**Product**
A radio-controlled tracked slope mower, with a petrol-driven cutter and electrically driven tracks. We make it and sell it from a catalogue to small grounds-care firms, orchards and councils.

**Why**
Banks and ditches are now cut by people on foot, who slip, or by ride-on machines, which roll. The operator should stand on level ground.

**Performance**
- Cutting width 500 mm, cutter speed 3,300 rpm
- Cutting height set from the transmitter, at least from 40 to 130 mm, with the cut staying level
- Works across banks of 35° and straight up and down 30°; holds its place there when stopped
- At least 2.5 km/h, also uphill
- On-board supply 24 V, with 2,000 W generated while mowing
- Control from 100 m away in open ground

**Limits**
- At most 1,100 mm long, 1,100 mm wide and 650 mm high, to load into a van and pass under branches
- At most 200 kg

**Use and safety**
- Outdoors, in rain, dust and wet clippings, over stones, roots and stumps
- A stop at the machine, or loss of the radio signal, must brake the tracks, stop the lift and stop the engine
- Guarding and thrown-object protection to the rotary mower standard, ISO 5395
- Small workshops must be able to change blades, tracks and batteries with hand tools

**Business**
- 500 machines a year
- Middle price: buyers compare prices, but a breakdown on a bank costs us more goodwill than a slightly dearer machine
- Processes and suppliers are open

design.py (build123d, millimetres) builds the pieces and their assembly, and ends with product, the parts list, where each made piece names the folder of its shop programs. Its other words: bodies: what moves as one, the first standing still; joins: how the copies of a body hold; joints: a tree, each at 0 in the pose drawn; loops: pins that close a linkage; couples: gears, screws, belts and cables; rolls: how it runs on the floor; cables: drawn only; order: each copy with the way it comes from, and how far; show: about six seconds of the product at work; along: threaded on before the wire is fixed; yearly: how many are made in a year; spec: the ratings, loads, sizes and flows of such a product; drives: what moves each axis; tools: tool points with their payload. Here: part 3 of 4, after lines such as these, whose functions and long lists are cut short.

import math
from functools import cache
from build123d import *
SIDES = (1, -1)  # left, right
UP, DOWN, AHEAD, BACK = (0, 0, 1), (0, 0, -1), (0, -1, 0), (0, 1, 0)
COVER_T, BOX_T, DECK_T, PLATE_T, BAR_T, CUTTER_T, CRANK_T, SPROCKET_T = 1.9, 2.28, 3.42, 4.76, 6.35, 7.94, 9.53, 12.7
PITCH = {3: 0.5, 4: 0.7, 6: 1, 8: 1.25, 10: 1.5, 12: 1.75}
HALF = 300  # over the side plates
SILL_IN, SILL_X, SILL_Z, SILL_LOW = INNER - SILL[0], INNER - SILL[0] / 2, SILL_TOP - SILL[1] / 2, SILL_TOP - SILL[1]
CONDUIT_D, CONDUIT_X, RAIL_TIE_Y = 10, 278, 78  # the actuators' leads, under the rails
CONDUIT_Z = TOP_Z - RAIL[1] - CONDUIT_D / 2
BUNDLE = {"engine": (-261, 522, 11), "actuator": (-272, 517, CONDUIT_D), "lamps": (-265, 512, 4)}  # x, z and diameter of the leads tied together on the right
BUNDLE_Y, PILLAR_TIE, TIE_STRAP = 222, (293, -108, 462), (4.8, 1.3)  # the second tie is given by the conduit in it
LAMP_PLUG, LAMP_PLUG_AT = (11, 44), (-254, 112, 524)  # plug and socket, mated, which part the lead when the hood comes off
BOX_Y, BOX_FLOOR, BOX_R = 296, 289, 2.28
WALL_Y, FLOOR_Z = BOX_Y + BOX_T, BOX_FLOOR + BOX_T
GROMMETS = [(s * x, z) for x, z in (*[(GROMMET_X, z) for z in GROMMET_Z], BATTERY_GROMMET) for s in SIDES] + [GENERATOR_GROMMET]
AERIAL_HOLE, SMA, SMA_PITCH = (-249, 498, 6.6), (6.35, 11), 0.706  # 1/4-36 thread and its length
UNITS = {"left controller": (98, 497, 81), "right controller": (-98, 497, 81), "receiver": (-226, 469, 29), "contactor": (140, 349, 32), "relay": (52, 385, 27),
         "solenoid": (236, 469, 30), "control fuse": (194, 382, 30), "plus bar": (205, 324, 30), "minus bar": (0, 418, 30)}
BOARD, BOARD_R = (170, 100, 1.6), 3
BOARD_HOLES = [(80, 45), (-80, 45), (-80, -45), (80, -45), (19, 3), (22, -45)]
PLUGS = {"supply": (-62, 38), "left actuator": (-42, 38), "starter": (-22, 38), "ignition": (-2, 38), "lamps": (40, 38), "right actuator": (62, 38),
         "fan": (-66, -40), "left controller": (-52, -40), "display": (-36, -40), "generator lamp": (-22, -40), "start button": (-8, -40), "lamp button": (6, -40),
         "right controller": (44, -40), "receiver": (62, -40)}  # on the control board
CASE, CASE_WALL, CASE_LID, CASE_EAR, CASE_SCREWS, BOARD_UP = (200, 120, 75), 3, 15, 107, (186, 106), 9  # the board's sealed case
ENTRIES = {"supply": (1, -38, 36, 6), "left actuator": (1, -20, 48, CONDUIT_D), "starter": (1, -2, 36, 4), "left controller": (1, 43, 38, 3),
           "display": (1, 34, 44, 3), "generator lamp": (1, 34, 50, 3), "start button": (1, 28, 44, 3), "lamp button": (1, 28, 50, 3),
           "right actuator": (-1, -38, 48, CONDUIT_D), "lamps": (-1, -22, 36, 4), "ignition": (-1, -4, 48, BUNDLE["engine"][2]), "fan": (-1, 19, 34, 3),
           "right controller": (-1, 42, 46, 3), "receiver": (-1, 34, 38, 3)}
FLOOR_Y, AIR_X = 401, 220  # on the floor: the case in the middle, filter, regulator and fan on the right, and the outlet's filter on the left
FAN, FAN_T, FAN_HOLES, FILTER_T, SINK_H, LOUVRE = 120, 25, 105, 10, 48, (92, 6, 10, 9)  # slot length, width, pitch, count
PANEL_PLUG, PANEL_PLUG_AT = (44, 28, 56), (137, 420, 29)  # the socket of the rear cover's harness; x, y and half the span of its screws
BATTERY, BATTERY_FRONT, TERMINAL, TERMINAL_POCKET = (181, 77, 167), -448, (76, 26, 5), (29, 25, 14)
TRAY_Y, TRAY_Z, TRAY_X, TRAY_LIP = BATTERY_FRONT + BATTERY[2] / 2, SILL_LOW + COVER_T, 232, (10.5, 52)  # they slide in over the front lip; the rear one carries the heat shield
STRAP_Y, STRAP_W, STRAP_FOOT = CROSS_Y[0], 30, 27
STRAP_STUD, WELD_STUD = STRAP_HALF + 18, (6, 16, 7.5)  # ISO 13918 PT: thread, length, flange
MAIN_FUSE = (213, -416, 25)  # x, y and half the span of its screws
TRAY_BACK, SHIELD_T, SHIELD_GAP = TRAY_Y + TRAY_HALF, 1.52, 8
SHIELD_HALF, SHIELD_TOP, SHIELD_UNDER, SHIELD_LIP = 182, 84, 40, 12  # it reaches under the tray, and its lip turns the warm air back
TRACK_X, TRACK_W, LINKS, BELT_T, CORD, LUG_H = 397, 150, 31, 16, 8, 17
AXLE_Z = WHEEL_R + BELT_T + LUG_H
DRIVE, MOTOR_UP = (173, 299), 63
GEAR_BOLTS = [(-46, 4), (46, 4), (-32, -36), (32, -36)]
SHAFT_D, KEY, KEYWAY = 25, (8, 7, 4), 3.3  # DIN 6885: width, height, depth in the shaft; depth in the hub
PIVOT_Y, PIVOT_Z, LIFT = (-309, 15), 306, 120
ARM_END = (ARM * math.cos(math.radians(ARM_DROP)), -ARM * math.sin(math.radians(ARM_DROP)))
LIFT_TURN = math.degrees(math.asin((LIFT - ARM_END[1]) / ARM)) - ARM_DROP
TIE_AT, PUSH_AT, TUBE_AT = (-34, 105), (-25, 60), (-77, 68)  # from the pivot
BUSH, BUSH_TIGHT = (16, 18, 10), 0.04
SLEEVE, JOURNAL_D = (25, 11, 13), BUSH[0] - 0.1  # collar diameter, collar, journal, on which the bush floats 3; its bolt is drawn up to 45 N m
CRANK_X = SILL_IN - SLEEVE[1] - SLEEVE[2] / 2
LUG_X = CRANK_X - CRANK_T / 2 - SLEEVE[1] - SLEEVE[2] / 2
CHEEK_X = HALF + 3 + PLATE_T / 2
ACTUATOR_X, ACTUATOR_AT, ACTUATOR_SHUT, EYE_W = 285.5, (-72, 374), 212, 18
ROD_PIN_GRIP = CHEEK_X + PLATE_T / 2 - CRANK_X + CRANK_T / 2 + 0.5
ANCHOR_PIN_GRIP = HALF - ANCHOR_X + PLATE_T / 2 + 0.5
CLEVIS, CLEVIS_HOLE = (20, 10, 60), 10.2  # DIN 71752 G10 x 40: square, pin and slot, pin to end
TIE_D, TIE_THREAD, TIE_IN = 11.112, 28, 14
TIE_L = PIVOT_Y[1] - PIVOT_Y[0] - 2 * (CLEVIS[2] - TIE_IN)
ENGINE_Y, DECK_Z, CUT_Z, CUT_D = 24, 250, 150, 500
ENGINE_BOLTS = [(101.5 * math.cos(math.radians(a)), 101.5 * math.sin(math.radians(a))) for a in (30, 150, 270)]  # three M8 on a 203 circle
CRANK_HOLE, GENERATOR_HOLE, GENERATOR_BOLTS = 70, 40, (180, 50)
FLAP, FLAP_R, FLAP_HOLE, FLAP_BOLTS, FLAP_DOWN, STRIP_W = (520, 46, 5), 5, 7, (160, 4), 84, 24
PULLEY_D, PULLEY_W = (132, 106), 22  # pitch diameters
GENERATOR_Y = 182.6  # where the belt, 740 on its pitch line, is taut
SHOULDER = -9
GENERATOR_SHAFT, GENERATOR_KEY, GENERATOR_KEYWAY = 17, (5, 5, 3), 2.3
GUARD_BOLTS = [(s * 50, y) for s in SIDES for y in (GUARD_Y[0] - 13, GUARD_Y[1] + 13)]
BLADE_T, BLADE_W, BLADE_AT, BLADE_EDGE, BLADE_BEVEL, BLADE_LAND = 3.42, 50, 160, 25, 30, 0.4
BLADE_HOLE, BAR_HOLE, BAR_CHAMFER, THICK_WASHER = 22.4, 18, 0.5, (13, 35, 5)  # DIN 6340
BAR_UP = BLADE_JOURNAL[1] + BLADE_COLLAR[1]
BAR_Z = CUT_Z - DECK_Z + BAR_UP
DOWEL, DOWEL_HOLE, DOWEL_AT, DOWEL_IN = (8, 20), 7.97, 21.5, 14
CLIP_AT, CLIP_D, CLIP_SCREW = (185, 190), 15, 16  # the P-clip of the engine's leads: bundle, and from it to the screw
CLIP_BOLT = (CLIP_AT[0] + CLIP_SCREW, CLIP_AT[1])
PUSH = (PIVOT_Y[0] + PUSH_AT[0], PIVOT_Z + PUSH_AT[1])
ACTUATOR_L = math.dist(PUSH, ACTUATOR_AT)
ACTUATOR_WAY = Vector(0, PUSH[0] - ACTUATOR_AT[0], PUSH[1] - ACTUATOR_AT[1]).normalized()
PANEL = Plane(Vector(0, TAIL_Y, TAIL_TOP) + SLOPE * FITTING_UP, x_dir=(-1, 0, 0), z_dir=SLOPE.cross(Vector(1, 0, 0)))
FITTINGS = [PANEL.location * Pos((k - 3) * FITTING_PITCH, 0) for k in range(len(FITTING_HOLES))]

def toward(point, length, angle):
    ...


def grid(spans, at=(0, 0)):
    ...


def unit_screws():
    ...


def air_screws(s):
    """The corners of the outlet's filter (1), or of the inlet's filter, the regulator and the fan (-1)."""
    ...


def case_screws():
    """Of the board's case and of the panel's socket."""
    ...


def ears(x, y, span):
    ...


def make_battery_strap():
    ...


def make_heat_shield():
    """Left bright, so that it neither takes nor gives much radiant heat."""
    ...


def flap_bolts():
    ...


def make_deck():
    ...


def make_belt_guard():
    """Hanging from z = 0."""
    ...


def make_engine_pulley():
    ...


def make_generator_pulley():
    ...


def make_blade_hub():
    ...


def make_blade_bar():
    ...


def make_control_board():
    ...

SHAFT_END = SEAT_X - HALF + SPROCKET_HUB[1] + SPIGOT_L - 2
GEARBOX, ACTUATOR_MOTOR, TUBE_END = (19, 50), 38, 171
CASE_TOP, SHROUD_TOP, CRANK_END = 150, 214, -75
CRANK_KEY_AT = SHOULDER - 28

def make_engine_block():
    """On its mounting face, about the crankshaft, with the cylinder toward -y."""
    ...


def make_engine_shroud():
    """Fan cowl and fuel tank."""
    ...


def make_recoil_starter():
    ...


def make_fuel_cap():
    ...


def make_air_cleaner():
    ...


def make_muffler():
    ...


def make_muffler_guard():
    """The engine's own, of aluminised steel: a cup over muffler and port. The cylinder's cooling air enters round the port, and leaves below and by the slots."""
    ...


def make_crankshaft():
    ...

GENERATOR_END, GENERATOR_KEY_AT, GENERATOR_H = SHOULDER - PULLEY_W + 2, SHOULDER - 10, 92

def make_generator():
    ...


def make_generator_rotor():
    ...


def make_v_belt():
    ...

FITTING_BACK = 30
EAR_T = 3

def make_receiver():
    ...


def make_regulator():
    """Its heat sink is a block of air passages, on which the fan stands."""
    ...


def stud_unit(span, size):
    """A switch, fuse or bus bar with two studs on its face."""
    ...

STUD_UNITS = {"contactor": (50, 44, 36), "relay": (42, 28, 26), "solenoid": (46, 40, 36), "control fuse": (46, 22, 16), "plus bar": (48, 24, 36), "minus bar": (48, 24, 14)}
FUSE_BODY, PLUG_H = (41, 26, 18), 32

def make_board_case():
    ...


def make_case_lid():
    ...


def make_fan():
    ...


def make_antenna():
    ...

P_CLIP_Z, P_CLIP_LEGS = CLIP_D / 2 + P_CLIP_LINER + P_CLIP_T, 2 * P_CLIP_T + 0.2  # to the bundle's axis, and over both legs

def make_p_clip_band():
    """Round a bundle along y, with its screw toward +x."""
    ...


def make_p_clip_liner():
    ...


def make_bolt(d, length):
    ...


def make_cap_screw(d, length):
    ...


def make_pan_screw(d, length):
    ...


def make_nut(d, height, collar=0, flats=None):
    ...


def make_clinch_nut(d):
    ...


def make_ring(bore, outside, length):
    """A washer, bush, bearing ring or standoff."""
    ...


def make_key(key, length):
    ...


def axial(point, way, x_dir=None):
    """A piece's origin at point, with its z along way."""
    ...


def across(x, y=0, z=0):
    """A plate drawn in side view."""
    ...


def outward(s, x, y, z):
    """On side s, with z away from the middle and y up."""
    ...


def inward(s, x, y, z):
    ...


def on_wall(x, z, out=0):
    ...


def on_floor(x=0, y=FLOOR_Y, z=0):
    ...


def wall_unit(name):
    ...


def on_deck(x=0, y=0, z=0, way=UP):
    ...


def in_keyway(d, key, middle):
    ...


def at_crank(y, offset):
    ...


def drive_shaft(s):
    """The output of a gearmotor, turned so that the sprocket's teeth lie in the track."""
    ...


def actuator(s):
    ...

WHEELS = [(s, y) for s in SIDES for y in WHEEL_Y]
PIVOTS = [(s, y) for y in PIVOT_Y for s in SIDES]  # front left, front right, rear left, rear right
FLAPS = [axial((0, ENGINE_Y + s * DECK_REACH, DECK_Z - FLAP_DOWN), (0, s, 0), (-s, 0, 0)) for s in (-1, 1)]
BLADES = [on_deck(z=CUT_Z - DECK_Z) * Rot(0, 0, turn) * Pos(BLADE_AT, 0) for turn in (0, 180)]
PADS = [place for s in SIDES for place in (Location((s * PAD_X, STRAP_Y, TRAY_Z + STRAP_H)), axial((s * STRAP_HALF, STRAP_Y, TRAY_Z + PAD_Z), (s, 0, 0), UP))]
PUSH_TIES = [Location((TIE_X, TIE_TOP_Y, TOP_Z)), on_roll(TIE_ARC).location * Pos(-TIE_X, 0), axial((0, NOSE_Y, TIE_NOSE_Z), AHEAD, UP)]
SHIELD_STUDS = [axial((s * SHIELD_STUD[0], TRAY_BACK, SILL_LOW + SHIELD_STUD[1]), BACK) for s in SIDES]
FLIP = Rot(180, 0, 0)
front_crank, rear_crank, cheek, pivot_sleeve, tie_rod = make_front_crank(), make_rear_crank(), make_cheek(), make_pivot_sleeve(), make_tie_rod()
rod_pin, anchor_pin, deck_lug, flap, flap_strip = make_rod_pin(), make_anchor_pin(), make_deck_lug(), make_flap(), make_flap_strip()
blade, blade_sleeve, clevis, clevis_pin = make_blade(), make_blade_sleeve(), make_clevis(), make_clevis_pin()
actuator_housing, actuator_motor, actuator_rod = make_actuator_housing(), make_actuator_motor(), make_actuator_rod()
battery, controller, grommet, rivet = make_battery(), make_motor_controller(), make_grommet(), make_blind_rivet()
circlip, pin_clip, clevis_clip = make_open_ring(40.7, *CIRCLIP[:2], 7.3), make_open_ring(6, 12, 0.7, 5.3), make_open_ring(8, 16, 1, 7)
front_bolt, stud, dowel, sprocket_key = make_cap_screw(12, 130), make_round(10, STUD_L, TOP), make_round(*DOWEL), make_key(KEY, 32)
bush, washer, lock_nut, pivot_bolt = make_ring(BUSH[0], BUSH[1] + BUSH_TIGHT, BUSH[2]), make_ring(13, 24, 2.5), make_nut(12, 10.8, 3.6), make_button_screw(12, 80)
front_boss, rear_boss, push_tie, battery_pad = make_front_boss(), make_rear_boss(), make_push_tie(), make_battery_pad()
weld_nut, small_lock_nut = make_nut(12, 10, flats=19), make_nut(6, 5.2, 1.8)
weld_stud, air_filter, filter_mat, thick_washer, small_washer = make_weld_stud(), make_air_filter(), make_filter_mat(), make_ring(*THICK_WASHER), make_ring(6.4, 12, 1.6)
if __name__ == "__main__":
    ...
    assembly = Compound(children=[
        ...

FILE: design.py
        *[outward(s, CRANK_X + CRANK_T / 2, *at_crank(y, ARM_END)) * weld_nut for s, y in PIVOTS],  # Crank nut
        *[outward(s, x - BUSH[2] / 2, *at_crank(y, at)) * bush for x, at in ((CRANK_X, (0, 0)), (LUG_X, ARM_END)) for s, y in PIVOTS],  # Bush
        *[inward(s, x + SLEEVE[2] / 2 + SLEEVE[1], *at_crank(y, at)) * pivot_sleeve for x, at in ((CRANK_X, (0, 0)), (LUG_X, ARM_END)) for s, y in PIVOTS],  # Pivot sleeve
        *[inward(s, x - SLEEVE[2] / 2, *at_crank(y, at)) * washer for x, at in ((CRANK_X, (0, 0)), (LUG_X, ARM_END)) for s, y in PIVOTS],  # Pivot washer
        *[outward(s, HALF, PIVOT_Y[0], PIVOT_Z) * pivot_bolt for s in SIDES],  # Pivot bolt
        *[inward(s, CRANK_X - SLEEVE[2] / 2 - 2.5, PIVOT_Y[0], PIVOT_Z) * lock_nut for s in SIDES],  # Pivot nut
        *[inward(s, CRANK_X - SLEEVE[2] / 2 - 2.5, PIVOT_Y[1], PIVOT_Z) * make_bolt(12, 45) for s in SIDES],  # Rear pivot bolt with thread lock
        *[inward(s, LUG_X - SLEEVE[2] / 2 - 2.5, *at_crank(y, ARM_END)) * make_bolt(12, 45) for s, y in PIVOTS],  # Deck bolt with thread lock
        *[axial((s * CRANK_X, *at_crank(sum(PIVOT_Y) / 2, TIE_AT)), BACK) * tie_rod for s in SIDES],  # Tie rod
        *[axial((s * CRANK_X, *at_crank(y, TIE_AT)), BACK if y == PIVOT_Y[0] else AHEAD) * clevis for s, y in PIVOTS],  # Clevis
        *[axial((s * CRANK_X, *at_crank(y, TIE_AT)), BACK if y == PIVOT_Y[0] else AHEAD) * Pos(0, 0, CLEVIS[2]) * make_nut(10, 5) for s, y in PIVOTS],  # Clevis nut
        *[outward(s, CRANK_X - CLEVIS[0] / 2, *at_crank(y, TIE_AT)) * clevis_pin for s, y in PIVOTS],  # Clevis pin
        *[outward(s, CRANK_X + CLEVIS[0] / 2 + 0.32, *at_crank(y, TIE_AT)) * Rot(0, 0, -90) * clevis_clip for s, y in PIVOTS],  # Clevis clip
        *[actuator(s) * actuator_housing for s in SIDES],  # Actuator
        *[actuator(s) * actuator_motor for s in SIDES],  # Actuator motor
        *[actuator(s) * Pos(0, 0, ACTUATOR_L) * actuator_rod for s in SIDES],  # Actuator rod
        *[inward(s, CHEEK_X + PLATE_T / 2, *PUSH) * rod_pin for s in SIDES],  # Rod pin
        *[inward(s, HALF, *ACTUATOR_AT) * anchor_pin for s in SIDES],  # Anchor pin
        *[inward(s, x - 0.02, *at) * Rot(0, 0, -90) * pin_clip for x, at in ((CHEEK_X + PLATE_T / 2 - ROD_PIN_GRIP, PUSH), (HALF - ANCHOR_PIN_GRIP, ACTUATOR_AT)) for s in SIDES],  # Pin clip
        on_deck() * make_deck(),  # Deck-1
        *[across(s * LUG_X, *at_crank(y, ARM_END)) * deck_lug for s, y in PIVOTS],  # Deck lug
        *[place * flap for place in FLAPS],  # Flap
        *[place * Pos(0, 0, FLAP[2]) * flap_strip for place in FLAPS],  # Flap strip
        *[place * Pos(x, 0, FLAP[2] + DECK_T) * make_bolt(6, 20) for place in FLAPS for x in flap_bolts()],  # Flap bolt
        *[place * Pos(x, 0, -DECK_T) * FLIP * small_lock_nut for place in FLAPS for x in flap_bolts()],  # Flap nut
        on_deck(*CLIP_AT) * make_p_clip_band(),  # P-clip band-1
        on_deck(*CLIP_AT) * make_p_clip_liner(),  # P-clip liner-1
        on_deck(*CLIP_BOLT, P_CLIP_LEGS) * small_washer,  # Clip washer-1
        on_deck(*CLIP_BOLT, P_CLIP_LEGS + 1.6) * make_cap_screw(6, 16),  # Clip bolt-1
        on_deck(*CLIP_BOLT, -DECK_T, DOWN) * small_lock_nut,  # Clip nut-1
        on_deck() * make_engine_block(),  # Engine-1
        on_deck() * make_engine_shroud(),  # Engine shroud-1
        on_deck() * make_recoil_starter(),  # Recoil starter-1
        on_deck() * make_fuel_cap(),  # Fuel cap-1
        on_deck() * make_air_cleaner(),  # Air cleaner-1
        on_deck() * make_muffler(),  # Muffler-1
        on_deck() * make_muffler_guard(),  # Muffler guard-1
        on_deck() * make_crankshaft(),  # Crankshaft-1
        *[on_deck(x, y, -DECK_T, DOWN) * make_bolt(8, 20) for x, y in ENGINE_BOLTS],  # Engine bolt with thread lock
        on_deck(0, GENERATOR_Y) * make_generator(),  # Generator-1
        on_deck(0, GENERATOR_Y) * make_generator_rotor(),  # Generator rotor-1
        *[on_deck(x, y, -DECK_T, DOWN) * make_ring(8.4, 16, 1.6) for x, y in grid(GENERATOR_BOLTS, (0, GENERATOR_Y))],  # Generator washer
        *[on_deck(x, y, -DECK_T - 1.6, DOWN) * make_bolt(8, 20) for x, y in grid(GENERATOR_BOLTS, (0, GENERATOR_Y))],  # Generator bolt with thread lock
        on_deck() * in_keyway(SHAFT_D, KEY, CRANK_KEY_AT) * make_key(KEY, 50),  # Crankshaft key-1
        on_deck(0, GENERATOR_Y) * in_keyway(GENERATOR_SHAFT, GENERATOR_KEY, GENERATOR_KEY_AT) * make_key(GENERATOR_KEY, 16),  # Generator key-1
        on_deck(z=SHOULDER - PULLEY_W) * make_engine_pulley(),  # Engine pulley-1
        on_deck(0, GENERATOR_Y, SHOULDER - PULLEY_W) * make_generator_pulley(),  # Generator pulley-1
        on_deck(0, GENERATOR_Y, SHOULDER - PULLEY_W, DOWN) * make_ring(8.4, 23, 4),  # Pulley washer-1
        on_deck(0, GENERATOR_Y, SHOULDER - PULLEY_W - 4, DOWN) * make_bolt(8, 20),  # Pulley bolt with thread lock-1
        on_deck(z=SHOULDER - PULLEY_W / 2) * make_v_belt(),  # V-belt-1
        on_deck(z=-DECK_T) * make_belt_guard(),  # Belt guard-1
        *[on_deck(x, y, -DECK_T - COVER_T, DOWN) * make_bolt(6, 12) for x, y in GUARD_BOLTS],  # Guard bolt with thread lock
        *[on_deck(x, y) * make_clinch_nut(6) for x, y in GUARD_BOLTS],  # Guard nut
        on_deck(z=BAR_Z + CUTTER_T) * make_blade_hub(),  # Blade hub-1
        *[on_deck(0, s * DOWEL_AT, BAR_Z + CUTTER_T + DOWEL_IN - DOWEL[1]) * dowel for s in SIDES],  # Dowel
        on_deck(z=BAR_Z) * make_blade_bar(),  # Blade bar-1
        on_deck(z=BAR_Z, way=DOWN) * make_ring(10.5, 30, 2.5),  # Cutter washer-1
        on_deck(z=BAR_Z - 2.5, way=DOWN) * make_bolt(10, 35),  # Cutter bolt with thread lock-1
        *[place * blade for place in BLADES],  # Blade
        *[place * blade_sleeve for place in BLADES],  # Blade sleeve
        *[place * Pos(0, 0, z) * thick_washer for z in (-THICK_WASHER[2], BAR_UP + CUTTER_T) for place in BLADES],  # Blade washer
        *[place * Pos(0, 0, -THICK_WASHER[2]) * FLIP * make_bolt(12, 50) for place in BLADES],  # Blade bolt
        *[place * Pos(0, 0, BAR_UP + CUTTER_T + THICK_WASHER[2]) * lock_nut for place in BLADES],  # Blade nut
        *[axial((s * BATTERY[0] / 2, BATTERY_FRONT, TRAY_Z + BATTERY[1] / 2), BACK, (-1, 0, 0)) * battery for s in SIDES],  # Battery
        Location((0, STRAP_Y, TRAY_Z), (0, 0, 90)) * make_battery_strap(),  # Battery strap-1
        *[place * battery_pad for place in PADS],  # Battery pad
        *[Location((s * STRAP_STUD, STRAP_Y, TRAY_Z + DECK_T)) * small_washer for s in SIDES],  # Strap washer
        *[Location((s * STRAP_STUD, STRAP_Y, TRAY_Z + DECK_T + 1.6)) * small_lock_nut for s in SIDES],  # Strap nut
        Location((0, TRAY_BACK, SILL_LOW)) * make_heat_shield(),  # Heat shield-1
        *[place * Pos(0, 0, SHIELD_T) * small_washer for place in SHIELD_STUDS],  # Shield washer
        *[place * Pos(0, 0, SHIELD_T + 1.6) * small_lock_nut for place in SHIELD_STUDS],  # Shield nut
        Location((*MAIN_FUSE[:2], TRAY_Z), (0, 0, 90)) * stud_unit(MAIN_FUSE[2], FUSE_BODY),  # Main fuse-1
        *[axial((x, y, SILL_LOW), DOWN) * make_clinch_nut(4) for x, y in ears(*MAIN_FUSE)],  # Tray nut
        *[Location((x, y, TRAY_Z + EAR_T)) * make_pan_screw(4, 8) for x, y in ears(*MAIN_FUSE)],  # Fuse screw with nylon patch
        *[on_wall(*UNITS[name][:2]) * controller for name in ("left controller", "right controller")],  # Motor controller
        on_wall(*UNITS["receiver"][:2]) * make_receiver(),  # Receiver-1
        wall_unit("contactor"),  # Main contactor-1
        wall_unit("relay"),  # Control relay-1
        wall_unit("solenoid"),  # Starter solenoid-1
        wall_unit("control fuse"),  # Control fuse-1
        wall_unit("plus bar"),  # Plus bar-1
        wall_unit("minus bar"),  # Minus bar-1
        *[on_wall(x, z, -BOX_T) * FLIP * make_clinch_nut(4) for x, z in unit_screws()],  # Unit nut
        *[axial((x, y, BOX_FLOOR), DOWN) * make_clinch_nut(4) for x, y in air_screws(1) + case_screws()],  # Floor nut
        *[on_wall(x, z, EAR_T) * make_pan_screw(4, 8) for x, z in unit_screws()],  # Unit screw with nylon patch
        on_floor() * make_board_case(),  # Board case-1
        *[on_floor(x, y, EAR_T) * make_pan_screw(4, 8) for x, y in case_screws()],  # Case screw with nylon patch
        on_floor(z=BOARD_UP) * Rot(0, 0, 180) * make_control_board(),  # Control board-1
        *[on_floor(-x, FLOOR_Y - y, BOARD_UP + BOARD[2]) * make_pan_screw(3, 6) for x, y in BOARD_HOLES],  # Board screw with nylon patch
        on_floor(z=CASE[2]) * FLIP * make_case_lid(),  # Case lid-1
        *[on_floor(x, y, CASE[2]) * make_pan_screw(4, 25) for x, y in grid(CASE_SCREWS, (0, FLOOR_Y))],  # Lid screw with nylon patch
        *[on_floor(s * AIR_X) * air_filter for s in SIDES],  # Air filter
        *[on_floor(s * AIR_X) * filter_mat for s in SIDES],  # Filter mat
        *[on_floor(x, y, FILTER_T) * make_pan_screw(4, 16) for x, y in air_screws(1)],  # Filter screw with nylon patch
        on_floor(-AIR_X, z=FILTER_T) * make_regulator(),  # Regulator-1
        *[on_floor(x, y, -BOX_T) * FLIP * make_pan_screw(4, 25) for x, y in air_screws(-1)],  # Regulator screw with nylon patch
        on_floor(-AIR_X, z=FILTER_T + SINK_H) * make_fan(),  # Fan-1
        *[on_floor(x, y, FILTER_T + SINK_H + FAN_T) * make_pan_screw(4, 35) for x, y in air_screws(-1)],  # Fan screw with nylon patch
        on_wall(*AERIAL_HOLE[:2], -BOX_T) * FLIP * make_antenna(),  # Antenna-1
        on_wall(*AERIAL_HOLE[:2]) * make_nut(SMA[0], 2, flats=8),  # Antenna nut-1
        *[on_wall(x, z, -BOX_T) * grommet for x, z in GROMMETS],  # Grommet
    ])


# ---------------------------------------------------------------- product

RED, BLACK, ZINC = "#d8101e paint", "black paint", "zinc steel"
S235, DC01, S355, FREE, ALLOY = "mild steel S235", "steel DC01", "structural steel S355", "free-cutting steel 11SMnPb30", "alloy steel 42CrMo4"
GEARMOTOR = "brushless gear motor 24 V 800 W, 78 N m at 88 rpm, reduction 32:1, Hall encoder, spring brake 6 N m"
ACTUATOR = "electric linear actuator 24 V, push only (safety spline), 1500 N, 6 mm/s, stroke 50, self-locking, with end switches"
ENGINE = "vertical-shaft petrol engine, four-stroke mower motor 196 cc, 4 kW at 3300 rpm, 24 V starter"
GENERATOR = "permanent-magnet generator 28 V 2000 W, three-phase"
WHEEL_BEARING = "BEARING 6204 2RS"
STRIP_LAMP = "LED strip lamp 24 V 6 W, 112 x 28"
P_CLIP = "P-clip 15 mm, band 15 wide, rubber-lined steel, M6"
BOARD_CASE = "flanged ABS enclosure IP65, 200 x 120 x 75, with gasket, brass inserts and membrane entries"
AIR_FILTER = "fan filter 120 mm with a washable mat"
THICK_M12 = "hardened thick washer DIN 6340 M12, 35 x 5"


def made(name, material, finish, **more):
    return {name: {"folder": name.lower().replace(" ", "_"), "material": material, "finish": finish, **more}}


def unit(name, material, finish, grams, *threads):
    return {"bought": name, "material": material, "finish": finish, "grams": grams, **({"threads": list(threads)} if threads else {})}


def thread(d, at, z0, z1, male=False, pitch=None):
    return {"male": male, "d": d, "pitch": pitch or PITCH[d], "from": [*at, z0], "to": [*at, z1]}


def standard(name, finish=ZINC):
    return {"bought": name, "finish": finish}


def n(name, *numbers):
    return [f"{name}-{k}" for k in numbers]


def first(name, count):
    return n(name, *range(1, count + 1))


def put(copies, way=None, travel=60, **more):
    return {"put": copies, **({"from": list(way), "travel": travel} if way else {}), **more}


def sideways(copies, sign, travel=60):
    """Two steps: the odd copies on the left and the even ones on the right, from outside (1) or inside (-1)."""
    return [put(copies[k::2], (sign * s, 0, 0), travel) for k, s in enumerate(SIDES)]


def hinge(name, on, at, axis=(1, 0, 0), **more):
    return {"name": name, "type": "hinge", "on": on, "moves": name, "at": list(at), "axis": list(axis), **more}


NAMES = ("left", "right")
WHEEL_NAMES = [f"{side} {name}" for side in NAMES for name in ("front idler", "roller", "rear idler")]
TURNED_PUSH = toward((PIVOT_Y[0], PIVOT_Z), math.hypot(*PUSH_AT), math.atan2(PUSH_AT[1], PUSH_AT[0]) - math.radians(LIFT_TURN))
LIFT_STROKE = ACTUATOR_L - math.dist(TURNED_PUSH, ACTUATOR_AT)
PANEL_OUT = tuple(PANEL.z_dir)

pieces = {
    **made("Side plate", S355, RED), **made("Skirt", S235, RED), **made("Sill", S235, RED),
    **made("Front boss", S355, RED), **made("Rear boss", S355, RED), **made("Rail", S235, RED),
    **made("Cross member", S235, RED), **made("Brace", S235, RED), **made("Box", S235, RED), **made("Battery tray", DC01, RED),
    **made("Outrigger", S235, RED), **made("Beam", S235, RED), **made("Tension lug", S235, RED), **made("Anchor", S235, RED),
    **made("Post", S235, RED), **made("Strut", S235, RED), **made("Hood rest", S235, RED),
    **made("Hood", DC01, RED), **made("Hood rib", S235, RED), **made("Rear cover", DC01, RED), **made("Cover rib", S235, RED),
    **made("Rating plate", "aluminium 5052-H32", "dark grey paint"),
    **made("Wheel", "cast iron", BLACK), **made("Axle", FREE, ZINC), **made("Wheel spacer", FREE, ZINC),
    **made("Outer tension block", S235, RED), **made("Inner tension block", S235, RED),
    **made("Sprocket", S355, ZINC), **made("Sprocket hub", S355, ZINC),
    **made("Front crank", S235, RED), **made("Rear crank", S235, RED), **made("Crank tube", S235, RED), **made("Cheek", S235, RED),
    **made("Pivot sleeve", FREE, ZINC), **made("Rod pin", ALLOY, ZINC), **made("Anchor pin", ALLOY, ZINC),
    **made("Tie rod", FREE, BLACK, threads=[thread(10, (0, 0), s * TIE_L / 2, s * (TIE_L / 2 - TIE_THREAD + 3), True) for s in SIDES]),
    **made("Deck", S235, RED), **made("Deck lug", S235, RED), **made("Flap", "rubber EPDM", "black rubber"), **made("Flap strip", S235, BLACK),
    **made("Belt guard", DC01, BLACK), **made("Engine pulley", FREE, ZINC), **made("Generator pulley", FREE, ZINC), **made("Blade hub", "steel C45", ZINC),
    **made("Blade bar", S355, BLACK), **made("Blade", ALLOY, BLACK), **made("Blade sleeve", ALLOY, "blackened steel"),
    **made("Battery strap", S235, ZINC), **made("Control board", "FR4", "green"), **made("Heat shield", "galvanised steel DX51D", ZINC),
    "Track": unit("rubber track 150 x 60 x 31 with steel cords", "rubber NR", "black rubber", 9500),
    "Gear case": unit(GEARMOTOR, "aluminium", "aluminium", 2900, *[thread(8, at, 0, 14) for at in GEAR_BOLTS]),
    "Track motor": unit(GEARMOTOR, "steel", BLACK, 3700), "Track brake": unit(GEARMOTOR, "aluminium", "aluminium", 900),
    "Gear shaft": unit(GEARMOTOR, "steel", "bright steel", 500, thread(12, (0, 0), SHAFT_END, SHAFT_END - 26)),
    "Actuator": unit(ACTUATOR, "aluminium", "aluminium", 450), "Actuator motor": unit(ACTUATOR, "steel", ZINC, 280), "Actuator rod": unit(ACTUATOR, "aluminium", "aluminium", 200),
    "Engine": unit(ENGINE, "aluminium", "aluminium", 10300, *[thread(8, at, 0, 20) for at in ENGINE_BOLTS]),
    "Engine shroud": unit(ENGINE, "HDPE", "#c0182a plastic", 1300), "Recoil starter": unit(ENGINE, "PA6", "black plastic", 650),
    "Fuel cap": unit(ENGINE, "HDPE", "black plastic", 50), "Air cleaner": unit(ENGINE, "PP", "black plastic", 600), "Muffler": unit(ENGINE, "steel", BLACK, 900),
    "Muffler guard": unit(ENGINE, "steel", "aluminium", 335),
    "Crankshaft": unit(ENGINE, "steel", "bright steel", 1200, thread(10, (0, 0), CRANK_END, CRANK_END + 26)),
    "Generator": unit(GENERATOR, "aluminium", BLACK, 2900, *[thread(8, at, 0, 14) for at in grid(GENERATOR_BOLTS)]),
    "Generator rotor": unit(GENERATOR, "steel", "bright steel", 1300, thread(8, (0, 0), GENERATOR_END, GENERATOR_END + 20)),
    "V-belt": {**unit("V-belt A, 13 x 8, inside length 710", "rubber", "black rubber", 78), "flexible": True},
    "Lamp": unit(STRIP_LAMP, "aluminium", BLACK, 45), "Lamp reflector": unit(STRIP_LAMP, "PC", "chrome", 5), "Lamp lens": unit(STRIP_LAMP, "PC", "clear", 8),
    "Battery display": unit("panel voltmeter 22 mm, 24 V", "PC", "#a01030 plastic", 20, thread(22, (0, 0), 0, -FITTING_BACK, True, 1)),
    "Generator lamp": unit("panel indicator 16 mm, LED, 24 V, amber", "brass", "#f0a020 plastic", 12, thread(16, (0, 0), 0, -FITTING_BACK, True, 1)),
    "Push button": unit("metal push button 16 mm, 24 V 3 A, IP65", "stainless steel", "stainless steel", 15, thread(16, (0, 0), 0, -FITTING_BACK, True, 1)),
    "Stop label": unit("self-adhesive yellow disc 45 mm for an emergency stop button", "PC", "#f0c010 plastic", 0.8),
    "Stop button": unit("emergency stop button for a 16 mm hole, red 30 mm mushroom head, latching, turn to release, 24 V 3 A, IP65", "PA6", "red plastic", 20, thread(16, (0, 0), 0, -FITTING_BACK, True, 1)),
    "Panel antenna": unit("low dome antenna 2.4 GHz for a 16 mm hole, IP67, with SMA lead", "ABS", "dark grey plastic", 14, thread(16, (0, 0), 0, -FITTING_BACK, True, 1)),
    "Charging socket": unit("flanged charging socket 22 mm with cap, 24 V 10 A", "PA6", "black plastic", 25),
    "Panel plug": unit("keyed plug and surface-mounted socket, 12 pins, 10 A, IP65", "PA6", "black plastic", 70),
    "Small panel nut": unit("panel nut M16 x 1", "brass", "nickel", 3, thread(16, (0, 0), 0, 3, pitch=1)),
    "Large panel nut": unit("panel nut M22 x 1", "PA6", "black plastic", 2, thread(22, (0, 0), 0, 4, pitch=1)),
    "Battery": unit("sealed lead-acid battery 12 V 20 Ah", "ABS", "black plastic", 6000),
    "Motor controller": unit("potted brushless motor controller 24 V, 50 A, 90 A peak, with enable input and brake output", "aluminium", "aluminium", 520),
    "Receiver": unit("waterproof radio receiver 2.4 GHz, two antennas, 8 channels, S.BUS, 5 V", "ABS", "black plastic", 15),
    "Antenna": unit("stub antenna 2.4 GHz on an SMA bulkhead connector", "TPE", "black plastic", 8, thread(SMA[0], (0, 0), 0, -SMA[1], True, SMA_PITCH)),
    "Antenna nut": unit("SMA panel nut 1/4-36", "brass", "nickel", 0.4, thread(SMA[0], (0, 0), 0, 2, pitch=SMA_PITCH)),
    "Battery pad": unit("self-adhesive EPDM foam tape 30 x 5", "foam", "black rubber", 1.5),
    "Regulator": unit("potted three-phase rectifier and regulator 28 V 75 A on a heat sink for a 120 mm fan", "aluminium", "aluminium", 1050,
                      *[thread(4, at, z0, z1) for at in grid((FAN_HOLES, FAN_HOLES)) for z0, z1 in ((0, 16), (SINK_H, SINK_H - 16))]),
    "Main contactor": unit("sealed contactor 24 V 200 A", "PBT", "black plastic", 260), "Main fuse": unit("MIDI fuse 125 A in a covered holder, 32 V", "PA6", "black plastic", 45),
    "Control relay": unit("sealed relay 24 V 30 A", "PBT", "black plastic", 45), "Control fuse": unit("blade fuse 15 A in holder, 32 V", "PA6", "black plastic", 25),
    "Plus bar": unit("bus bar 200 A with two M8 studs on an insulator", "PA6", "red plastic", 80), "Minus bar": unit("bus bar 200 A with two M8 studs", "PA6", "black plastic", 60),
    "Starter solenoid": unit("starter solenoid 24 V 100 A", "steel", "yellow zinc steel", 150), "Fan": unit("axial fan 120 x 120 x 25, 24 V 4 W, 135 m3/h", "PBT", "black plastic", 170),
    "Air filter": unit(AIR_FILTER, "PP", "black plastic", 35), "Filter mat": unit(AIR_FILTER, "foam", "dark grey rubber", 3),
    "Board case": unit(BOARD_CASE, "ABS", "grey plastic", 215, *[thread(4, at, CASE[2] - CASE_LID, CASE[2] - 2 * CASE_LID) for at in grid(CASE_SCREWS)],
                       *[thread(3, (-x, -y), BOARD_UP, BOARD_UP - 6) for x, y in BOARD_HOLES]),
    "Case lid": unit(BOARD_CASE, "ABS", "grey plastic", 105), "Sill plug": unit("ribbed tube plug 50.8 x 25.4 with a cable hole", "LDPE", "black plastic", 6),
    **dict.fromkeys(("Strap stud", "Shield stud"), unit("weld stud M6 x 16, ISO 13918 PT, steel 4.8, copper plated", S235, "copper plated steel", 3, thread(6, (0, 0), 2, WELD_STUD[1], True))),
    "P-clip band": unit(P_CLIP, "zinc steel", ZINC, 11.2), "P-clip liner": {**unit(P_CLIP, "rubber", "black rubber", 2.1), "flexible": True},
    "Push-in tie": unit("push-mount cable tie 4.8 wide for a 5 mm hole", "PA6", "black plastic", 1), "Lamp plug": unit("in-line plug and socket, 2 pins, IP67", "PA6", "black plastic", 6),
    "Rail tie": {**unit("cable tie 4.8 x 200, nylon, 220 N", "pa66", "black plastic", 1.45), "flexible": True},
    **dict.fromkeys(("Bundle tie", "Pillar tie"), {**unit("cable tie 4.8 x 160, nylon, 220 N", "pa66", "black plastic", 1.15), "flexible": True}),
    "Grommet": {**unit("rubber grommet for a 30 mm hole, 30 x 24, 2 mm panel", "rubber", "black rubber", 4.2), "flexible": True},
    "Clevis": unit("clevis DIN 71752 G10 x 40", "steel", "yellow zinc steel", 100, thread(10, (0, 0), CLEVIS[2], CLEVIS[2] - CLEVIS[0])),
    "Clevis pin": unit("grooved clevis pin 10 x 24", "steel", "yellow zinc steel", 17),
    "Bush": unit("wrapped composite bush 16 x 18 x 10", "steel with bronze and PTFE lining", "tin-plated steel", 4),
    "Circlip": unit("bore circlip DIN 472 47 x 1.75", "spring steel", "blackened steel", 6.5),
    **dict.fromkeys(("Weld nut", "Crank nut"), unit("weld nut DIN 929 M12", "mild steel", RED, 14, thread(12, (0, 0), 0, 10))),  # set on a plain hole by a pin, without their pilot
    "Sprocket key": unit("parallel key DIN6885 A 8 x 7 x 32", "steel C45", "bright steel", 13),
    "Crankshaft key": unit("parallel key DIN6885 A 8 x 7 x 50", "steel C45", "bright steel", 21),
    "Generator key": unit("parallel key DIN6885 A 5 x 5 x 16", "steel C45", "bright steel", 3),
    **dict.fromkeys(("Sprocket washer", "Blade washer"), unit(THICK_M12, "hardened steel", ZINC, 32)), "Cutter washer": unit("large washer ISO7093 M10 x 30", "steel", ZINC, 12),
    "Pulley washer": unit("hardened thick washer DIN 6340 M8, 23 x 4", "hardened steel", ZINC, 11), "Rivet": {**unit("closed-end blind rivet 3.2 x 8", "aluminium", "aluminium", 0.3), "set": True},
    "Bearing inner ring": unit(WHEEL_BEARING, "bearing steel", "bright steel", 33), "Bearing outer ring": unit(WHEEL_BEARING, "bearing steel", "bright steel", 73),
    "Cover screw with nylon patch": standard("ISO4017 M6x12", "yellow zinc steel"), "Axle bolt": standard("ISO4017 M12x100", "yellow zinc steel"),
    "Front axle bolt": standard("ISO4762 M12x130"), "Tension stud": standard("ROD M10x120", "blackened steel"), "Tension nut": standard("ISO4032 M10", "blackened steel"),
    "Gearmotor bolt with thread lock": standard("ISO4017 M8x16"), "Sprocket bolt with thread lock": standard("ISO4017 M12x30"), "Pivot washer": standard("ISO7089 M12"),
    "Pivot bolt": unit("button head socket screw M12 x 80, class 10.9", "steel", ZINC, 80, thread(12, (0, 0), -30, -80, True)), "Pivot nut": standard("ISO7040 M12"), "Deck bolt with thread lock": standard("ISO4017 M12x45"),
    "Rear pivot bolt with thread lock": standard("ISO4017 M12x45"), "Clevis nut": standard("ISO4035 M10"), "Clevis clip": standard("DIN6799 8"), "Pin clip": standard("DIN6799 6"), "Flap bolt": standard("ISO4017 M6x20"),
    "Flap nut": standard("ISO7040 M6"), "Clip bolt": standard("ISO4762 M6x16"), "Clip washer": standard("ISO7089 M6"), "Clip nut": standard("ISO7040 M6"),
    "Guard nut": standard("CLINCH M6"), "Unit nut": standard("CLINCH M4"), "Floor nut": standard("CLINCH M4"), "Tray nut": standard("CLINCH M4"), "Lamp nut": standard("ISO10511 M4"),
    "Engine bolt with thread lock": standard("ISO4017 M8x20"), "Generator washer": standard("ISO7089 M8"), "Generator bolt with thread lock": standard("ISO4017 M8x20"),
    "Pulley bolt with thread lock": standard("ISO4017 M8x20"), "Guard bolt with thread lock": standard("ISO4017 M6x12"), "Dowel": standard("ISO2338 8x20", "bright steel"),
    "Cutter bolt with thread lock": standard("ISO4017 M10x35"), "Blade bolt": standard("ISO4017 M12x50"), "Blade nut": standard("ISO7040 M12"),
    "Strap washer": standard("ISO7089 M6"), "Strap nut": standard("ISO7040 M6"), "Lamp screw": standard("ISO7045 M4x14"), "Unit screw with nylon patch": standard("ISO7045 M4x8"),
    "Board screw with nylon patch": standard("ISO7045 M3x6"), "Case screw with nylon patch": standard("ISO7045 M4x8"), "Lid screw with nylon patch": standard("ISO7045 M4x25"),
    "Fan screw with nylon patch": standard("ISO7045 M4x35"), "Regulator screw with nylon patch": standard("ISO7045 M4x25"), "Filter screw with nylon patch": standard("ISO7045 M4x16"),
    "Fuse screw with nylon patch": standard("ISO7045 M4x8"), "Socket screw": standard("ISO7045 M3x10"), "Socket nut": standard("ISO10511 M3"),
    "Shield washer": standard("ISO7089 M6"), "Shield nut": standard("ISO7040 M6"),
}

UNIT_NUTS = first("Unit nut", 2 * len(UNITS))
ENGINE_PARTS = ["Engine-1", "Engine shroud-1", "Recoil starter-1", "Fuel cap-1", "Air cleaner-1", "Muffler-1", "Muffler guard-1"]
bodies = {
    "frame": ["Side plate-1"],
    "front cranks": [*first("Front crank", 2), "Crank tube-1", *first("Cheek", 2), *first("Bush", 2), *first("Rod pin", 2), *first("Pin clip", 2),
                     *n("Pivot sleeve", 5, 6), *n("Pivot washer", 5, 6), *first("Deck bolt with thread lock", 2), *first("Crank nut", 2)],
    "deck": ["Deck-1", *first("Deck lug", 4), *n("Bush", 5, 6, 7, 8), *first("Flap", 2), *first("Flap strip", 2), *first("Flap bolt", 8), *ENGINE_PARTS,
             *first("Engine bolt with thread lock", 3), "Generator-1", *first("Generator washer", 4), *first("Generator bolt with thread lock", 4),
             "V-belt-1", "Belt guard-1", *first("Guard bolt with thread lock", 4), *first("Guard nut", 4), *first("Flap nut", 8),
             "P-clip band-1", "P-clip liner-1", "Clip bolt-1", "Clip washer-1", "Clip nut-1"],
    "cutter": ["Crankshaft-1", "Crankshaft key-1", "Engine pulley-1", "Blade hub-1", *first("Dowel", 2), "Blade bar-1", "Cutter washer-1",
               "Cutter bolt with thread lock-1", *first("Blade sleeve", 2), *first("Blade washer", 4), *first("Blade bolt", 2), *first("Blade nut", 2)],
    "generator": ["Generator rotor-1", "Generator key-1", "Generator pulley-1", "Pulley washer-1", "Pulley bolt with thread lock-1"],
}

# The front idlers and the generator also slide in their slots while their bolts are slack; here they are clamped
joints = [
    hinge("front cranks", "frame", (0, PIVOT_Y[0], PIVOT_Z), range=[-LIFT_TURN, 0]),
    hinge("deck", "front cranks", (0, *at_crank(PIVOT_Y[0], ARM_END))),
    hinge("cutter", "deck", (0, ENGINE_Y, CUT_Z), DOWN),
    hinge("generator", "deck", (0, ENGINE_Y + GENERATOR_Y, DECK_Z), DOWN),
]
loops, couples = [], [{"follows": "generator", "drive": "cutter", "between": ["Generator pulley-1", "Engine pulley-1"], "belt": "V-belt-1"}]
drives = [
    {"joint": "cutter", "by": ["Engine-1", "Crankshaft-1"], "rated": 11, "peak": 12, "speed": 3300 * 6},
    # the lift is one axis: the right actuator is wired in parallel and pushes as hard, and the brake is their self-locking screws
    {"joint": "left lift", "by": ["Actuator-1", "Actuator rod-1"], "rated": 1500, "peak": 1500, "speed": 6, "brake": True},
]
joins = [
    ["Brace-1", "Box-1", "weld"], ["Cross member-2", "Box-1", "weld"],
    ["Battery tray-1", "Cross member-1", "weld"], *[[copy, "Battery tray-1", "weld"] for copy in first("Strap stud", 2) + first("Shield stud", 2)],  # the studs by a stud gun; all others are MIG
    # clinch nuts are pressed until the sheet flows into their groove, which is left out
    *[[copy, sheet, "press"] for copies, sheet in ((UNIT_NUTS + first("Floor nut", 8), "Box-1"), (first("Tray nut", 2), "Battery tray-1"), (first("Guard nut", 4), "Deck-1")) for copy in copies],
    *[[copy, "Blade hub-1", "press"] for copy in first("Dowel", 2)], *[[copy, "Hood-1", "snap"] for copy in first("Push-in tie", 3)], ["Rail tie-1", "Rail-2", "tie"], ["Pillar tie-1", "Side plate-1", "tie"],
    *[[f"Deck lug-{k}", "Deck-1", "weld"] for k in range(1, 5)], *[[f"Bush-{k + 4}", f"Deck lug-{k}", "press"] for k in range(1, 5)],
    ["Stop label-1", "Rear cover-1", "glue"], *[[copy, "Battery strap-1", "glue"] for copy in first("Battery pad", 4)], *[[copy, "Box-1", "snap"] for copy in first("Grommet", len(GROMMETS))],
]
for k, (s, side) in enumerate(zip(SIDES, NAMES), 1):
    plate = f"Side plate-{k}"
    bodies[f"{side} sprocket"] = [f"{name}-{k}" for name in ("Gear shaft", "Sprocket key", "Sprocket hub", "Sprocket", "Sprocket washer", "Sprocket bolt with thread lock")]
    bodies[f"{side} rear crank"] = [f"Rear crank-{k}", f"Bush-{k + 2}", f"Pivot sleeve-{k + 6}", f"Pivot washer-{k + 6}", f"Deck bolt with thread lock-{k + 2}", f"Crank nut-{k + 2}"]
    bodies[f"{side} tie rod"] = [f"Tie rod-{k}", *[c for name in ("Clevis", "Clevis nut", "Clevis pin", "Clevis clip") for c in n(name, k, k + 2)]]
    bodies[f"{side} actuator"] = [f"Actuator-{k}", f"Actuator motor-{k}"]
    bodies[f"{side} lift"] = [f"Actuator rod-{k}"]
    bodies[f"{side} blade"] = [f"Blade-{k}"]
    joints += [
        hinge(f"{side} sprocket", "frame", (s * TRACK_X, *DRIVE)),
        hinge(f"{side} rear crank", "frame", (s * CRANK_X, PIVOT_Y[1], PIVOT_Z)),
        hinge(f"{side} tie rod", "front cranks", (s * CRANK_X, *at_crank(PIVOT_Y[0], TIE_AT))),
        hinge(f"{side} actuator", "frame", (s * ACTUATOR_X, *ACTUATOR_AT)),
        {**hinge(f"{side} lift", f"{side} actuator", (s * ACTUATOR_X, *PUSH), ACTUATOR_WAY, range=[-LIFT_STROKE, 0]), "type": "slide"},  # between its own end switches; the deck's weight keeps the rod on its nut
        hinge(f"{side} blade", "cutter", (s * BLADE_AT, ENGINE_Y, CUT_Z), UP, holds_by="load"),
    ]
    loops += [
        {"between": [f"{side} rear crank", "deck"], "at": [s * LUG_X, *at_crank(PIVOT_Y[1], ARM_END)], "axis": [1, 0, 0]},
        {"between": [f"{side} tie rod", f"{side} rear crank"], "at": [s * CRANK_X, *at_crank(PIVOT_Y[1], TIE_AT)], "axis": [1, 0, 0]},
        {"between": [f"{side} lift", "front cranks"], "at": [s * ACTUATOR_X, *PUSH], "axis": [1, 0, 0]},
    ]
    drives.append({"joint": f"{side} sprocket", "by": [f"Gear case-{k}", f"Gear shaft-{k}"], "rated": 78, "peak": 160, "speed": 2800 / 32 * 6, "brake": True})
    joins += [
        *[[f"{name}-{k}", plate, "weld"] for name in ("Skirt", "Sill", "Rail", "Post", "Strut")], [f"Anchor-{k}", f"Sill-{k}", "weld"],
        *[[copy, plate, "weld"] for copy in ("Box-1", "Brace-1", *first("Cross member", 2), *n("Hood rest", 2 * k - 1, 2 * k))],
        *[[copy, f"Post-{k}", "weld"] for copy in (f"Outrigger-{2 * k - 1}", f"Sill-{k}")], ["Cross member-1", f"Sill-{k}", "weld"],
        *[[copy, f"Strut-{k}", "weld"] for copy in (f"Outrigger-{2 * k}", "Cross member-2", f"Skirt-{k}")], *[[copy, f"Sill-{k}", "press"] for copy in n("Sill plug", k, k + 2)],
        *[[copy, other, "weld"] for copy in n("Outrigger", 2 * k - 1, 2 * k) for other in (plate, f"Beam-{k}")],
        *[[copy, f"Beam-{k}", "weld"] for name in ("Tension lug", "Weld nut") for copy in n(name, 2 * k - 1, 2 * k)],
        [f"Hood rib-{k}", "Hood-1", "weld"], [f"Cover rib-{k}", "Rear cover-1", "weld"], [f"Sprocket-{k}", f"Sprocket hub-{k}", "weld"],
        [f"Front boss-{k}", f"Sill-{k}", "weld"], [f"Rear boss-{k}", f"Sill-{k}", "weld"],  # in their chamfers, dressed flush
        [f"Front crank-{k}", "Crank tube-1", "weld"], [f"Cheek-{k}", "Crank tube-1", "weld"], [f"Crank nut-{k}", f"Front crank-{k}", "weld"], [f"Crank nut-{k + 2}", f"Rear crank-{k}", "weld"],
        [f"Lamp lens-{k}", f"Lamp-{k}", "glue"], [f"Bush-{k}", f"Front crank-{k}", "press"], [f"Bush-{k + 2}", f"Rear crank-{k}", "press"],
    ]
for k, ((s, y), name) in enumerate(zip(WHEELS, WHEEL_NAMES), 1):
    side = 1 if s > 0 else 2
    bodies[name] = [f"Wheel-{k}", *n("Bearing outer ring", 2 * k - 1, 2 * k), f"Circlip-{k}"]
    joints.append(hinge(name, "frame", (s * TRACK_X, y, AXLE_Z)))
    couples.append({"follows": name, "drive": f"{NAMES[side - 1]} sprocket", "between": [f"Wheel-{k}", f"Sprocket-{side}"], "belt": f"Track-{side}"})
    joins += [*[[copy, f"Wheel-{k}", "press"] for copy in n("Bearing outer ring", 2 * k - 1, 2 * k)], [f"Circlip-{k}", f"Wheel-{k}", "snap"]]


def side_frame(k, s):
    """One side of the frame, welded in its jig."""
    out, inside, pair = (s, 0, 0), (-s, 0, 0), (2 * k - 1, 2 * k)
    return {"group": f"side {k}", "steps": [
        put([f"Beam-{k}"]), put([f"Tension lug-{pair[0]}"], out), put([f"Tension lug-{pair[1]}", *n("Weld nut", *pair)], inside), put(n("Outrigger", *pair), inside),
        put([f"Side plate-{k}"], inside), put([f"Skirt-{k}", f"Post-{k}", f"Rail-{k}", *n("Hood rest", *pair)], inside), put([f"Strut-{k}"], inside),
        put([f"@sill {k}"], inside), put([f"Anchor-{k}"], inside)]}


def sill_unit(k, s):
    return {"group": f"sill {k}", "steps": [put([f"Sill-{k}"]), put([f"Front boss-{k}", f"Rear boss-{k}"], (s, 0, 0))]}


def wheel_unit(k, s):
    bearing = lambda j: put([f"Bearing outer ring-{j}", f"Bearing inner ring-{j}"], (s, 0, 0), 90)
    return {"group": f"wheel {k}", "steps": [put([f"Wheel-{k}"]), bearing(2 * k - 1), put([f"Axle-{k}"], (s, 0, 0), 90), bearing(2 * k), put([f"Circlip-{k}"], (s, 0, 0)),
                                             put([f"Wheel spacer-{2 * k - 1}"], (s, 0, 0)), put([f"Wheel spacer-{2 * k}"], (-s, 0, 0))]}


def running_gear(k, s):
    """Wheels, tensioners, gearmotor and sprocket of one side."""
    out, inside, pair, wheels = (s, 0, 0), (-s, 0, 0), (2 * k - 1, 2 * k), range(3 * k - 2, 3 * k + 1)
    key_way = tuple(Plane(drive_shaft(s)).x_dir)
    return [
        *[wheel_unit(j, s) for j in wheels], *[put([f"@wheel {j}"], DOWN, 160) for j in wheels], put(n("Axle bolt", *pair), out, 120),
        put(n("Tension nut", *pair), UP), put(n("Tension stud", *pair), AHEAD, 260), put(n("Tension nut", pair[0] + 4, pair[1] + 4), path=[[0, 36, 0], [0, 0, -80]]),
        put([f"Outer tension block-{k}", f"Inner tension block-{k}"], AHEAD, 120), put([f"Front axle bolt-{k}"], out, 150),
        put([f"{name}-{k}" for name in ("Gear case", "Track motor", "Track brake", "Gear shaft")], out, 320), put(n("Gearmotor bolt with thread lock", *range(4 * k - 3, 4 * k + 1)), path=[[-s * 45, 0, 0], [0, 0, -300]]),
        put([f"Sprocket key-{k}"], key_way, 20),
        {"group": f"sprocket {k}", "steps": [put([f"Sprocket hub-{k}"]), put([f"Sprocket-{k}"], out)]}, put([f"@sprocket {k}"], out, 120),
        put([f"Sprocket washer-{k}"], out), put([f"Sprocket bolt with thread lock-{k}"], out),
    ]


def tie_rod_unit(k):
    return {"group": f"tie rod {k}", "steps": [put([f"Tie rod-{k}"]), put([f"Clevis nut-{k}"], AHEAD), put([f"Clevis nut-{k + 2}"], BACK), put([f"Clevis-{k}"], AHEAD), put([f"Clevis-{k + 2}"], BACK)]}


order = [
    put(["Box-1"]), put(UNIT_NUTS, AHEAD), put(first("Floor nut", 8), DOWN), put(["Cross member-2"], DOWN), put(["Brace-1"], AHEAD),
    sill_unit(1, 1), side_frame(1, 1), put(["@side 1"], (1, 0, 0)),
    {"group": "tray", "steps": [put(["Battery tray-1"]), put(first("Tray nut", 2), DOWN), put(first("Strap stud", 2), UP), put(first("Shield stud", 2), BACK), put(["Cross member-1"], DOWN)]}, put(["@tray"], (-1, 0, 0)),
    sill_unit(2, -1), side_frame(2, -1), put(["@side 2"], (-1, 0, 0)),
    put(first("Grommet", len(GROMMETS)), BACK, 30), put(first("Sill plug", 2), AHEAD, 20), put(n("Sill plug", 3, 4), BACK, 12), put(["Antenna-1"], AHEAD, 20), put(["Antenna nut-1"], BACK, 20),
    *running_gear(1, 1), *running_gear(2, -1),
    {"group": "front cranks", "steps": [put(["Crank tube-1"]), *sideways(first("Front crank", 2), 1, 90), *sideways(first("Cheek", 2), 1), *sideways(first("Crank nut", 2), 1),
                                        *sideways(first("Bush", 2), 1), *sideways(first("Pivot sleeve", 2), 1)]},
    put(["@front cranks"], path=[[0, 20, 61], [700, 0, 0]]),
    *[step for k, s in enumerate(SIDES, 1) for step in (
        {"group": f"rear crank {k}", "steps": [put([f"Rear crank-{k}"]), put([f"Crank nut-{k + 2}"], (s, 0, 0)), put([f"Bush-{k + 2}"], (s, 0, 0)), put([f"Pivot sleeve-{k + 2}"], (s, 0, 0))]},
        put([f"@rear crank {k}"], path=[[-s * 140, 0, 0], [0, 0, 320]]))],
    *sideways(first("Pivot bolt", 2), 1, 100), *sideways(first("Pivot washer", 4), -1), *sideways(first("Pivot nut", 2) + first("Rear pivot bolt with thread lock", 2), -1),
    {"group": "deck", "steps": [
        put(["Deck-1"]), put(first("Guard nut", 4), UP), put(first("Deck lug", 4), UP), *sideways(n("Bush", 5, 6, 7, 8), 1), *sideways(n("Pivot sleeve", 5, 6, 7, 8), 1),
        *[put(copies, (0, s * way, 0)) for k, s in ((1, -1), (2, 1)) for copies, way in (
            ([f"Flap-{k}"], 1), ([f"Flap strip-{k}"], 1), (n("Flap bolt", *range(4 * k - 3, 4 * k + 1)), 1), (n("Flap nut", *range(4 * k - 3, 4 * k + 1)), -1))],
        put(["P-clip band-1", "P-clip liner-1"], UP), put(["Clip washer-1"], BACK, 20), put(["Clip bolt-1"], UP), put(["Clip nut-1"], DOWN)]},
    # the deck is hung bare, while a straight driver reaches its bolts from the bay
    put(["@deck"], DOWN, 320),
    *[put(copies[k::2], path=[[-s * 140, 0, 0], [0, 0, 320]]) for copies in (n("Pivot washer", 5, 6, 7, 8), first("Deck bolt with thread lock", 4)) for k, s in enumerate(SIDES)],
    *[put([f"{name}-{k}" for name in ("Actuator", "Actuator motor", "Actuator rod")], path=[[0, 0, 85], [-s * 70, 0, 0], [0, 0, 200]]) for k, s in enumerate(SIDES, 1)],
    *sideways(first("Rod pin", 2), 1, 80), *sideways(first("Anchor pin", 2), 1), put(first("Pin clip", 4), UP, 20),
    tie_rod_unit(1), tie_rod_unit(2), put(["@tie rod 1", "@tie rod 2"], UP, 200), *sideways(first("Clevis pin", 4), -1, 35), put(first("Clevis clip", 4), UP, 20),
    put(["Generator-1", "Generator rotor-1"], UP, 360), put([*ENGINE_PARTS, "Crankshaft-1"], UP, 400), put(first("Engine bolt with thread lock", 3), DOWN),
    put(first("Generator washer", 4), DOWN), put(first("Generator bolt with thread lock", 4), DOWN),
    put(["Crankshaft key-1", "Generator key-1"], (1, 0, 0), 20), put(["Engine pulley-1", "Generator pulley-1"], DOWN, 130),
    put(["Pulley washer-1"], DOWN), put(["Pulley bolt with thread lock-1"], DOWN),
    put(["V-belt-1"], in_place="wound"),  # endless: laid on with the generator slid inward
    put(["Belt guard-1"], DOWN, 130), put(first("Guard bolt with thread lock", 4), DOWN),
    {"group": "cutter", "steps": [put(["Blade hub-1"]), put(first("Dowel", 2), DOWN), put(["Blade bar-1"], DOWN), put(first("Blade sleeve", 2), DOWN), put(first("Blade", 2), DOWN),
                                  put(first("Blade washer", 2), DOWN), put(first("Blade bolt", 2), DOWN), put(n("Blade washer", 3, 4), UP), put(first("Blade nut", 2), UP)]},
    put(["@cutter"], DOWN, 100), put(["Cutter washer-1"], DOWN), put(["Cutter bolt with thread lock-1"], DOWN),
    put(first("Track", 2), in_place="wound"),  # endless: levered on with the front idlers slid back
    put([*first("Motor controller", 2), "Receiver-1", "Main contactor-1", "Control relay-1", "Starter solenoid-1", "Control fuse-1", "Plus bar-1", "Minus bar-1"], BACK, 200),
    put(first("Unit screw with nylon patch", 2 * len(UNITS)), BACK),
    put(["Board case-1"], UP, 280), put(["Panel plug-1"], BACK, 100), put(first("Case screw with nylon patch", 4), UP), put(["Control board-1"], UP, 280), put(first("Board screw with nylon patch", len(BOARD_HOLES)), UP),
    put(["Case lid-1"], UP, 220), put(first("Lid screw with nylon patch", 4), UP),
    *[put([f"Air filter-{k}", f"Filter mat-{k}"], path=[[0, 0, 5], [0, 140, 0]]) for k in (1, 2)], put(first("Filter screw with nylon patch", 4), UP),
    put(["Regulator-1"], BACK, 140), put(first("Regulator screw with nylon patch", 4), DOWN), put(["Fan-1"], BACK, 140), put(first("Fan screw with nylon patch", 4), UP),
    put(["Main fuse-1"], UP), put(first("Fuse screw with nylon patch", 2), UP), *[put([copy], path=[[0, 0, 9], [0, -200, 0]]) for copy in first("Battery", 2)],
    {"group": "strap", "steps": [put(["Battery strap-1"]), put(n("Battery pad", 1, 3), DOWN), *[put([f"Battery pad-{2 * k}"], (-s, 0, 0)) for k, s in enumerate(SIDES, 1)]]},
    put(["@strap"], UP, 300), put(first("Strap washer", 2), UP), put(first("Strap nut", 2), UP),
    # the shield covers the terminals, so it goes on once they are wired
    put(["Heat shield-1"], path=[[0, SHIELD_UNDER + 5, 0], [0, 0, 300]]), put(first("Shield washer", 2), BACK, 30), put(first("Shield nut", 2), BACK, 30),
    {"group": "hood", "steps": [put(["Hood-1"]), *sideways(first("Hood rib", 2), 1),
                                *[put([f"{name}-{k}" for name in ("Lamp", "Lamp reflector", "Lamp lens")], AHEAD) for k in (1, 2)], put(first("Lamp screw", 4), AHEAD),
                                put(first("Lamp nut", 4), BACK), *[put([f"Push-in tie-{k}"], -Plane(place).z_dir, 20) for k, place in enumerate(PUSH_TIES, 1)]]},
    put(["@hood"], UP, 320), put(["Lamp plug-1"], (1, 0, 0), 30), put(["Rail tie-1", "Bundle tie-1", "Pillar tie-1"], in_place="tied"),
    {"group": "rear cover", "steps": [
        put(["Rear cover-1"]), *sideways(first("Cover rib", 2), 1), put(["Rating plate-1"], BACK), put(first("Rivet", 4), BACK),
        put(["Stop label-1"], PANEL_OUT),
        put(["Battery display-1", "Generator lamp-1", *first("Push button", 2), "Panel antenna-1", "Stop button-1", "Charging socket-1"], PANEL_OUT),
        put(first("Socket screw", 2), PANEL_OUT), put([*first("Small panel nut", 5), "Large panel nut-1", *first("Socket nut", 2)], tuple(-v for v in PANEL_OUT))]},
    put(["@rear cover"], path=[[0, 0, 20], [0, 220, 0]]), *sideways(first("Cover screw with nylon patch", 16), 1, 20),
]

# Supply and signals
# 24 V battery rail, 125 A, in 25 mm2: two 12 V batteries in series behind the 125 A fuse, and the generator's regulator (28 V, 75 A), which meet on the plus bar.
#   It feeds the contactor, the starter solenoid and the 15 A control fuse. Every return, the engine's earth too, ends on the minus bar.
# 24 V drive rail, 80 A, and 164 A for seconds: from the 200 A contactor to both motor controllers, in 16 mm2 (40 A each at rated torque, 82 A at peak).
# 24 V control rail, 15 A: from the control fuse to the charging socket, and through the control relay to the board (10 A fuse) and the controllers' enable and brake supply.
#   The stop button drops contactor and relay together. The two rails don't meet, so motors that are driven downhill keep nothing alive:
#   the brakes close, the lift stops, and relay K5 earths the ignition.
# 5 V rail, 0.5 A: made on the control board, for its processor, its tilt sensor and the receiver, which listens on the better of its two antennas.
# Track motors: 3 x 6 mm2, Hall sensors and brake coil in one 14 mm conduit from each controller, which takes its servo pulse from the board.
# Generator: 3 x 10 mm2 (61 A each) in a 16 mm conduit to the regulator.
# Lift actuators (1.5 A each): relays K1 and K2. Starter solenoid: K3. Lamps: K4. Fan: the board's own plug.
# Display, lamp, buttons and charging socket: one harness on the rear cover, with a plug, and a loop that lets the cover stand 300 away.
# A conduit or a small lead with all its cores is one cable here, and the lugs and boots at its ends are left out
def cable(d, colour, corners, **moving):
    """A cable through corners, rounded to 3.2 diameters; moving gives a body the number of last corners that it carries."""
    points = [Vector(*c) for c in corners]
    owners = ["frame"] * len(points)
    for body, count in moving.items():
        owners[-count:] = [body.replace("_", " ")] * count
    legs = [b - a for a, b in zip(points, points[1:])]
    ways = [leg.normalized() for leg in legs]
    wanted = [0, *[max(3.2 * d * math.tan(math.radians(a.get_angle(b)) / 2), 6) for a, b in zip(ways, ways[1:])], 0]
    shares = [min(1, 0.98 * leg.length / (a + b or 1)) for leg, a, b in zip(legs, wanted, wanted[1:])]
    through = [(owners[0], points[0], ways[0])]
    for k in range(1, len(points) - 1):
        reach = wanted[k] * min(shares[k - 1:k + 1])
        through += [(owners[k], points[k] - ways[k - 1] * reach, ways[k - 1]), (owners[k], points[k] + ways[k] * reach, ways[k])]
    through.append((owners[-1], points[-1], ways[-1]))
    return {"d": d, "finish": f"{colour} rubber", "through": [[body, list(at), list(way)] for body, at, way in through]}


def board_lead(name, colour, out, corners, **moving):
    """From its plug on the control board through the wall of the case and so far out, then through corners."""
    (x, y), (s, lane, height, d) = PLUGS[name], ENTRIES[name]
    level = FLOOR_Z + height
    inside = [(-x, FLOOR_Y + lane, level)] if y < 0 or lane == -y else [(-x, FLOOR_Y - y, level), (s * (CASE[0] / 2 - 12), FLOOR_Y + lane, level)]
    return cable(d, colour, [(-x, FLOOR_Y - y, FLOOR_Z + BOARD_UP + BOARD[2]), *inside, (s * (CASE[0] / 2 + out), FLOOR_Y + lane, level), *corners], **moving)


def fitting_back(k, out=0):
    """So far behind a panel fitting."""
    return tuple((FITTINGS[k] * Pos(0, 0, -FITTING_BACK - out)).position)


def panel_socket(s, y, height):
    """A place on the left (1) or right (-1) side of the panel's socket."""
    return PANEL_PLUG_AT[0] + s * PANEL_PLUG[1] / 2, y, FLOOR_Z + height


def panel_lead(k, aside):
    """One lead of the panel's harness, so far aside of its middle: from the plug, in a loop across the box, and back along the fittings."""
    x, y, _ = PANEL_PLUG_AT
    behind = fitting_back(k, 30)
    middle = [(x, y, FLOOR_Z + PANEL_PLUG[2] + PLUG_H), (x, y, 455), (0, 448, 390), (-274, 441, 425), (-274, *behind[1:]), behind]
    return [(x + aside[0], y + aside[1], middle[0][2]), *[tuple(Vector(at) + Vector(aside)) for at in middle[1:]], fitting_back(k)]


def controller_plug(x, drop=30, dy=0):
    """The last two corners of a lead to a motor controller."""
    bottom = UNITS["left controller"][1] - 44
    return [(x, WALL_Y + 20 + dy, bottom - drop), (x, WALL_Y + 20 + dy, bottom)]


def actuator_lead(s):
    """From under the rail down the window's pillar to the gearbox."""
    top = (actuator(s) * Pos(0, ACTUATOR_MOTOR + 20, 34)).position
    tied = Vector(s * PILLAR_TIE[0], *PILLAR_TIE[1:])
    return [(s * CONDUIT_X, 150, CONDUIT_Z), (s * CONDUIT_X, -39, CONDUIT_Z), (s * 281, -92, 516), tuple(tied + (tied - top) * 0.9), tuple(top)]


def bundled(name):
    """Through the upper right grommet and the tie under the rail."""
    x, z, _ = BUNDLE[name]
    return [(x + 14, 342, z + 8), (x + 14, 286, z + 8), (x, 256, z), (x, BUNDLE_Y - 36, z)]


def stud(name, s, dx=0, dy=0, dz=0):
    """A place beside the left (1) or right (-1) stud of a unit on the bulkhead."""
    (x, z, _), (length, _, height) = UNITS[name], STUD_UNITS[name]
    return x + s * (length / 2 - 10) + dx, WALL_Y + height + 4 + dy, z + dz


def lamp_plug(end):
    """The last two corners of a lead to the rear (1) or front (-1) end of the lamp plug."""
    x, y, z = LAMP_PLUG_AT
    return [(x, y + end * (LAMP_PLUG[1] / 2 + out), z) for out in (30, 0)]
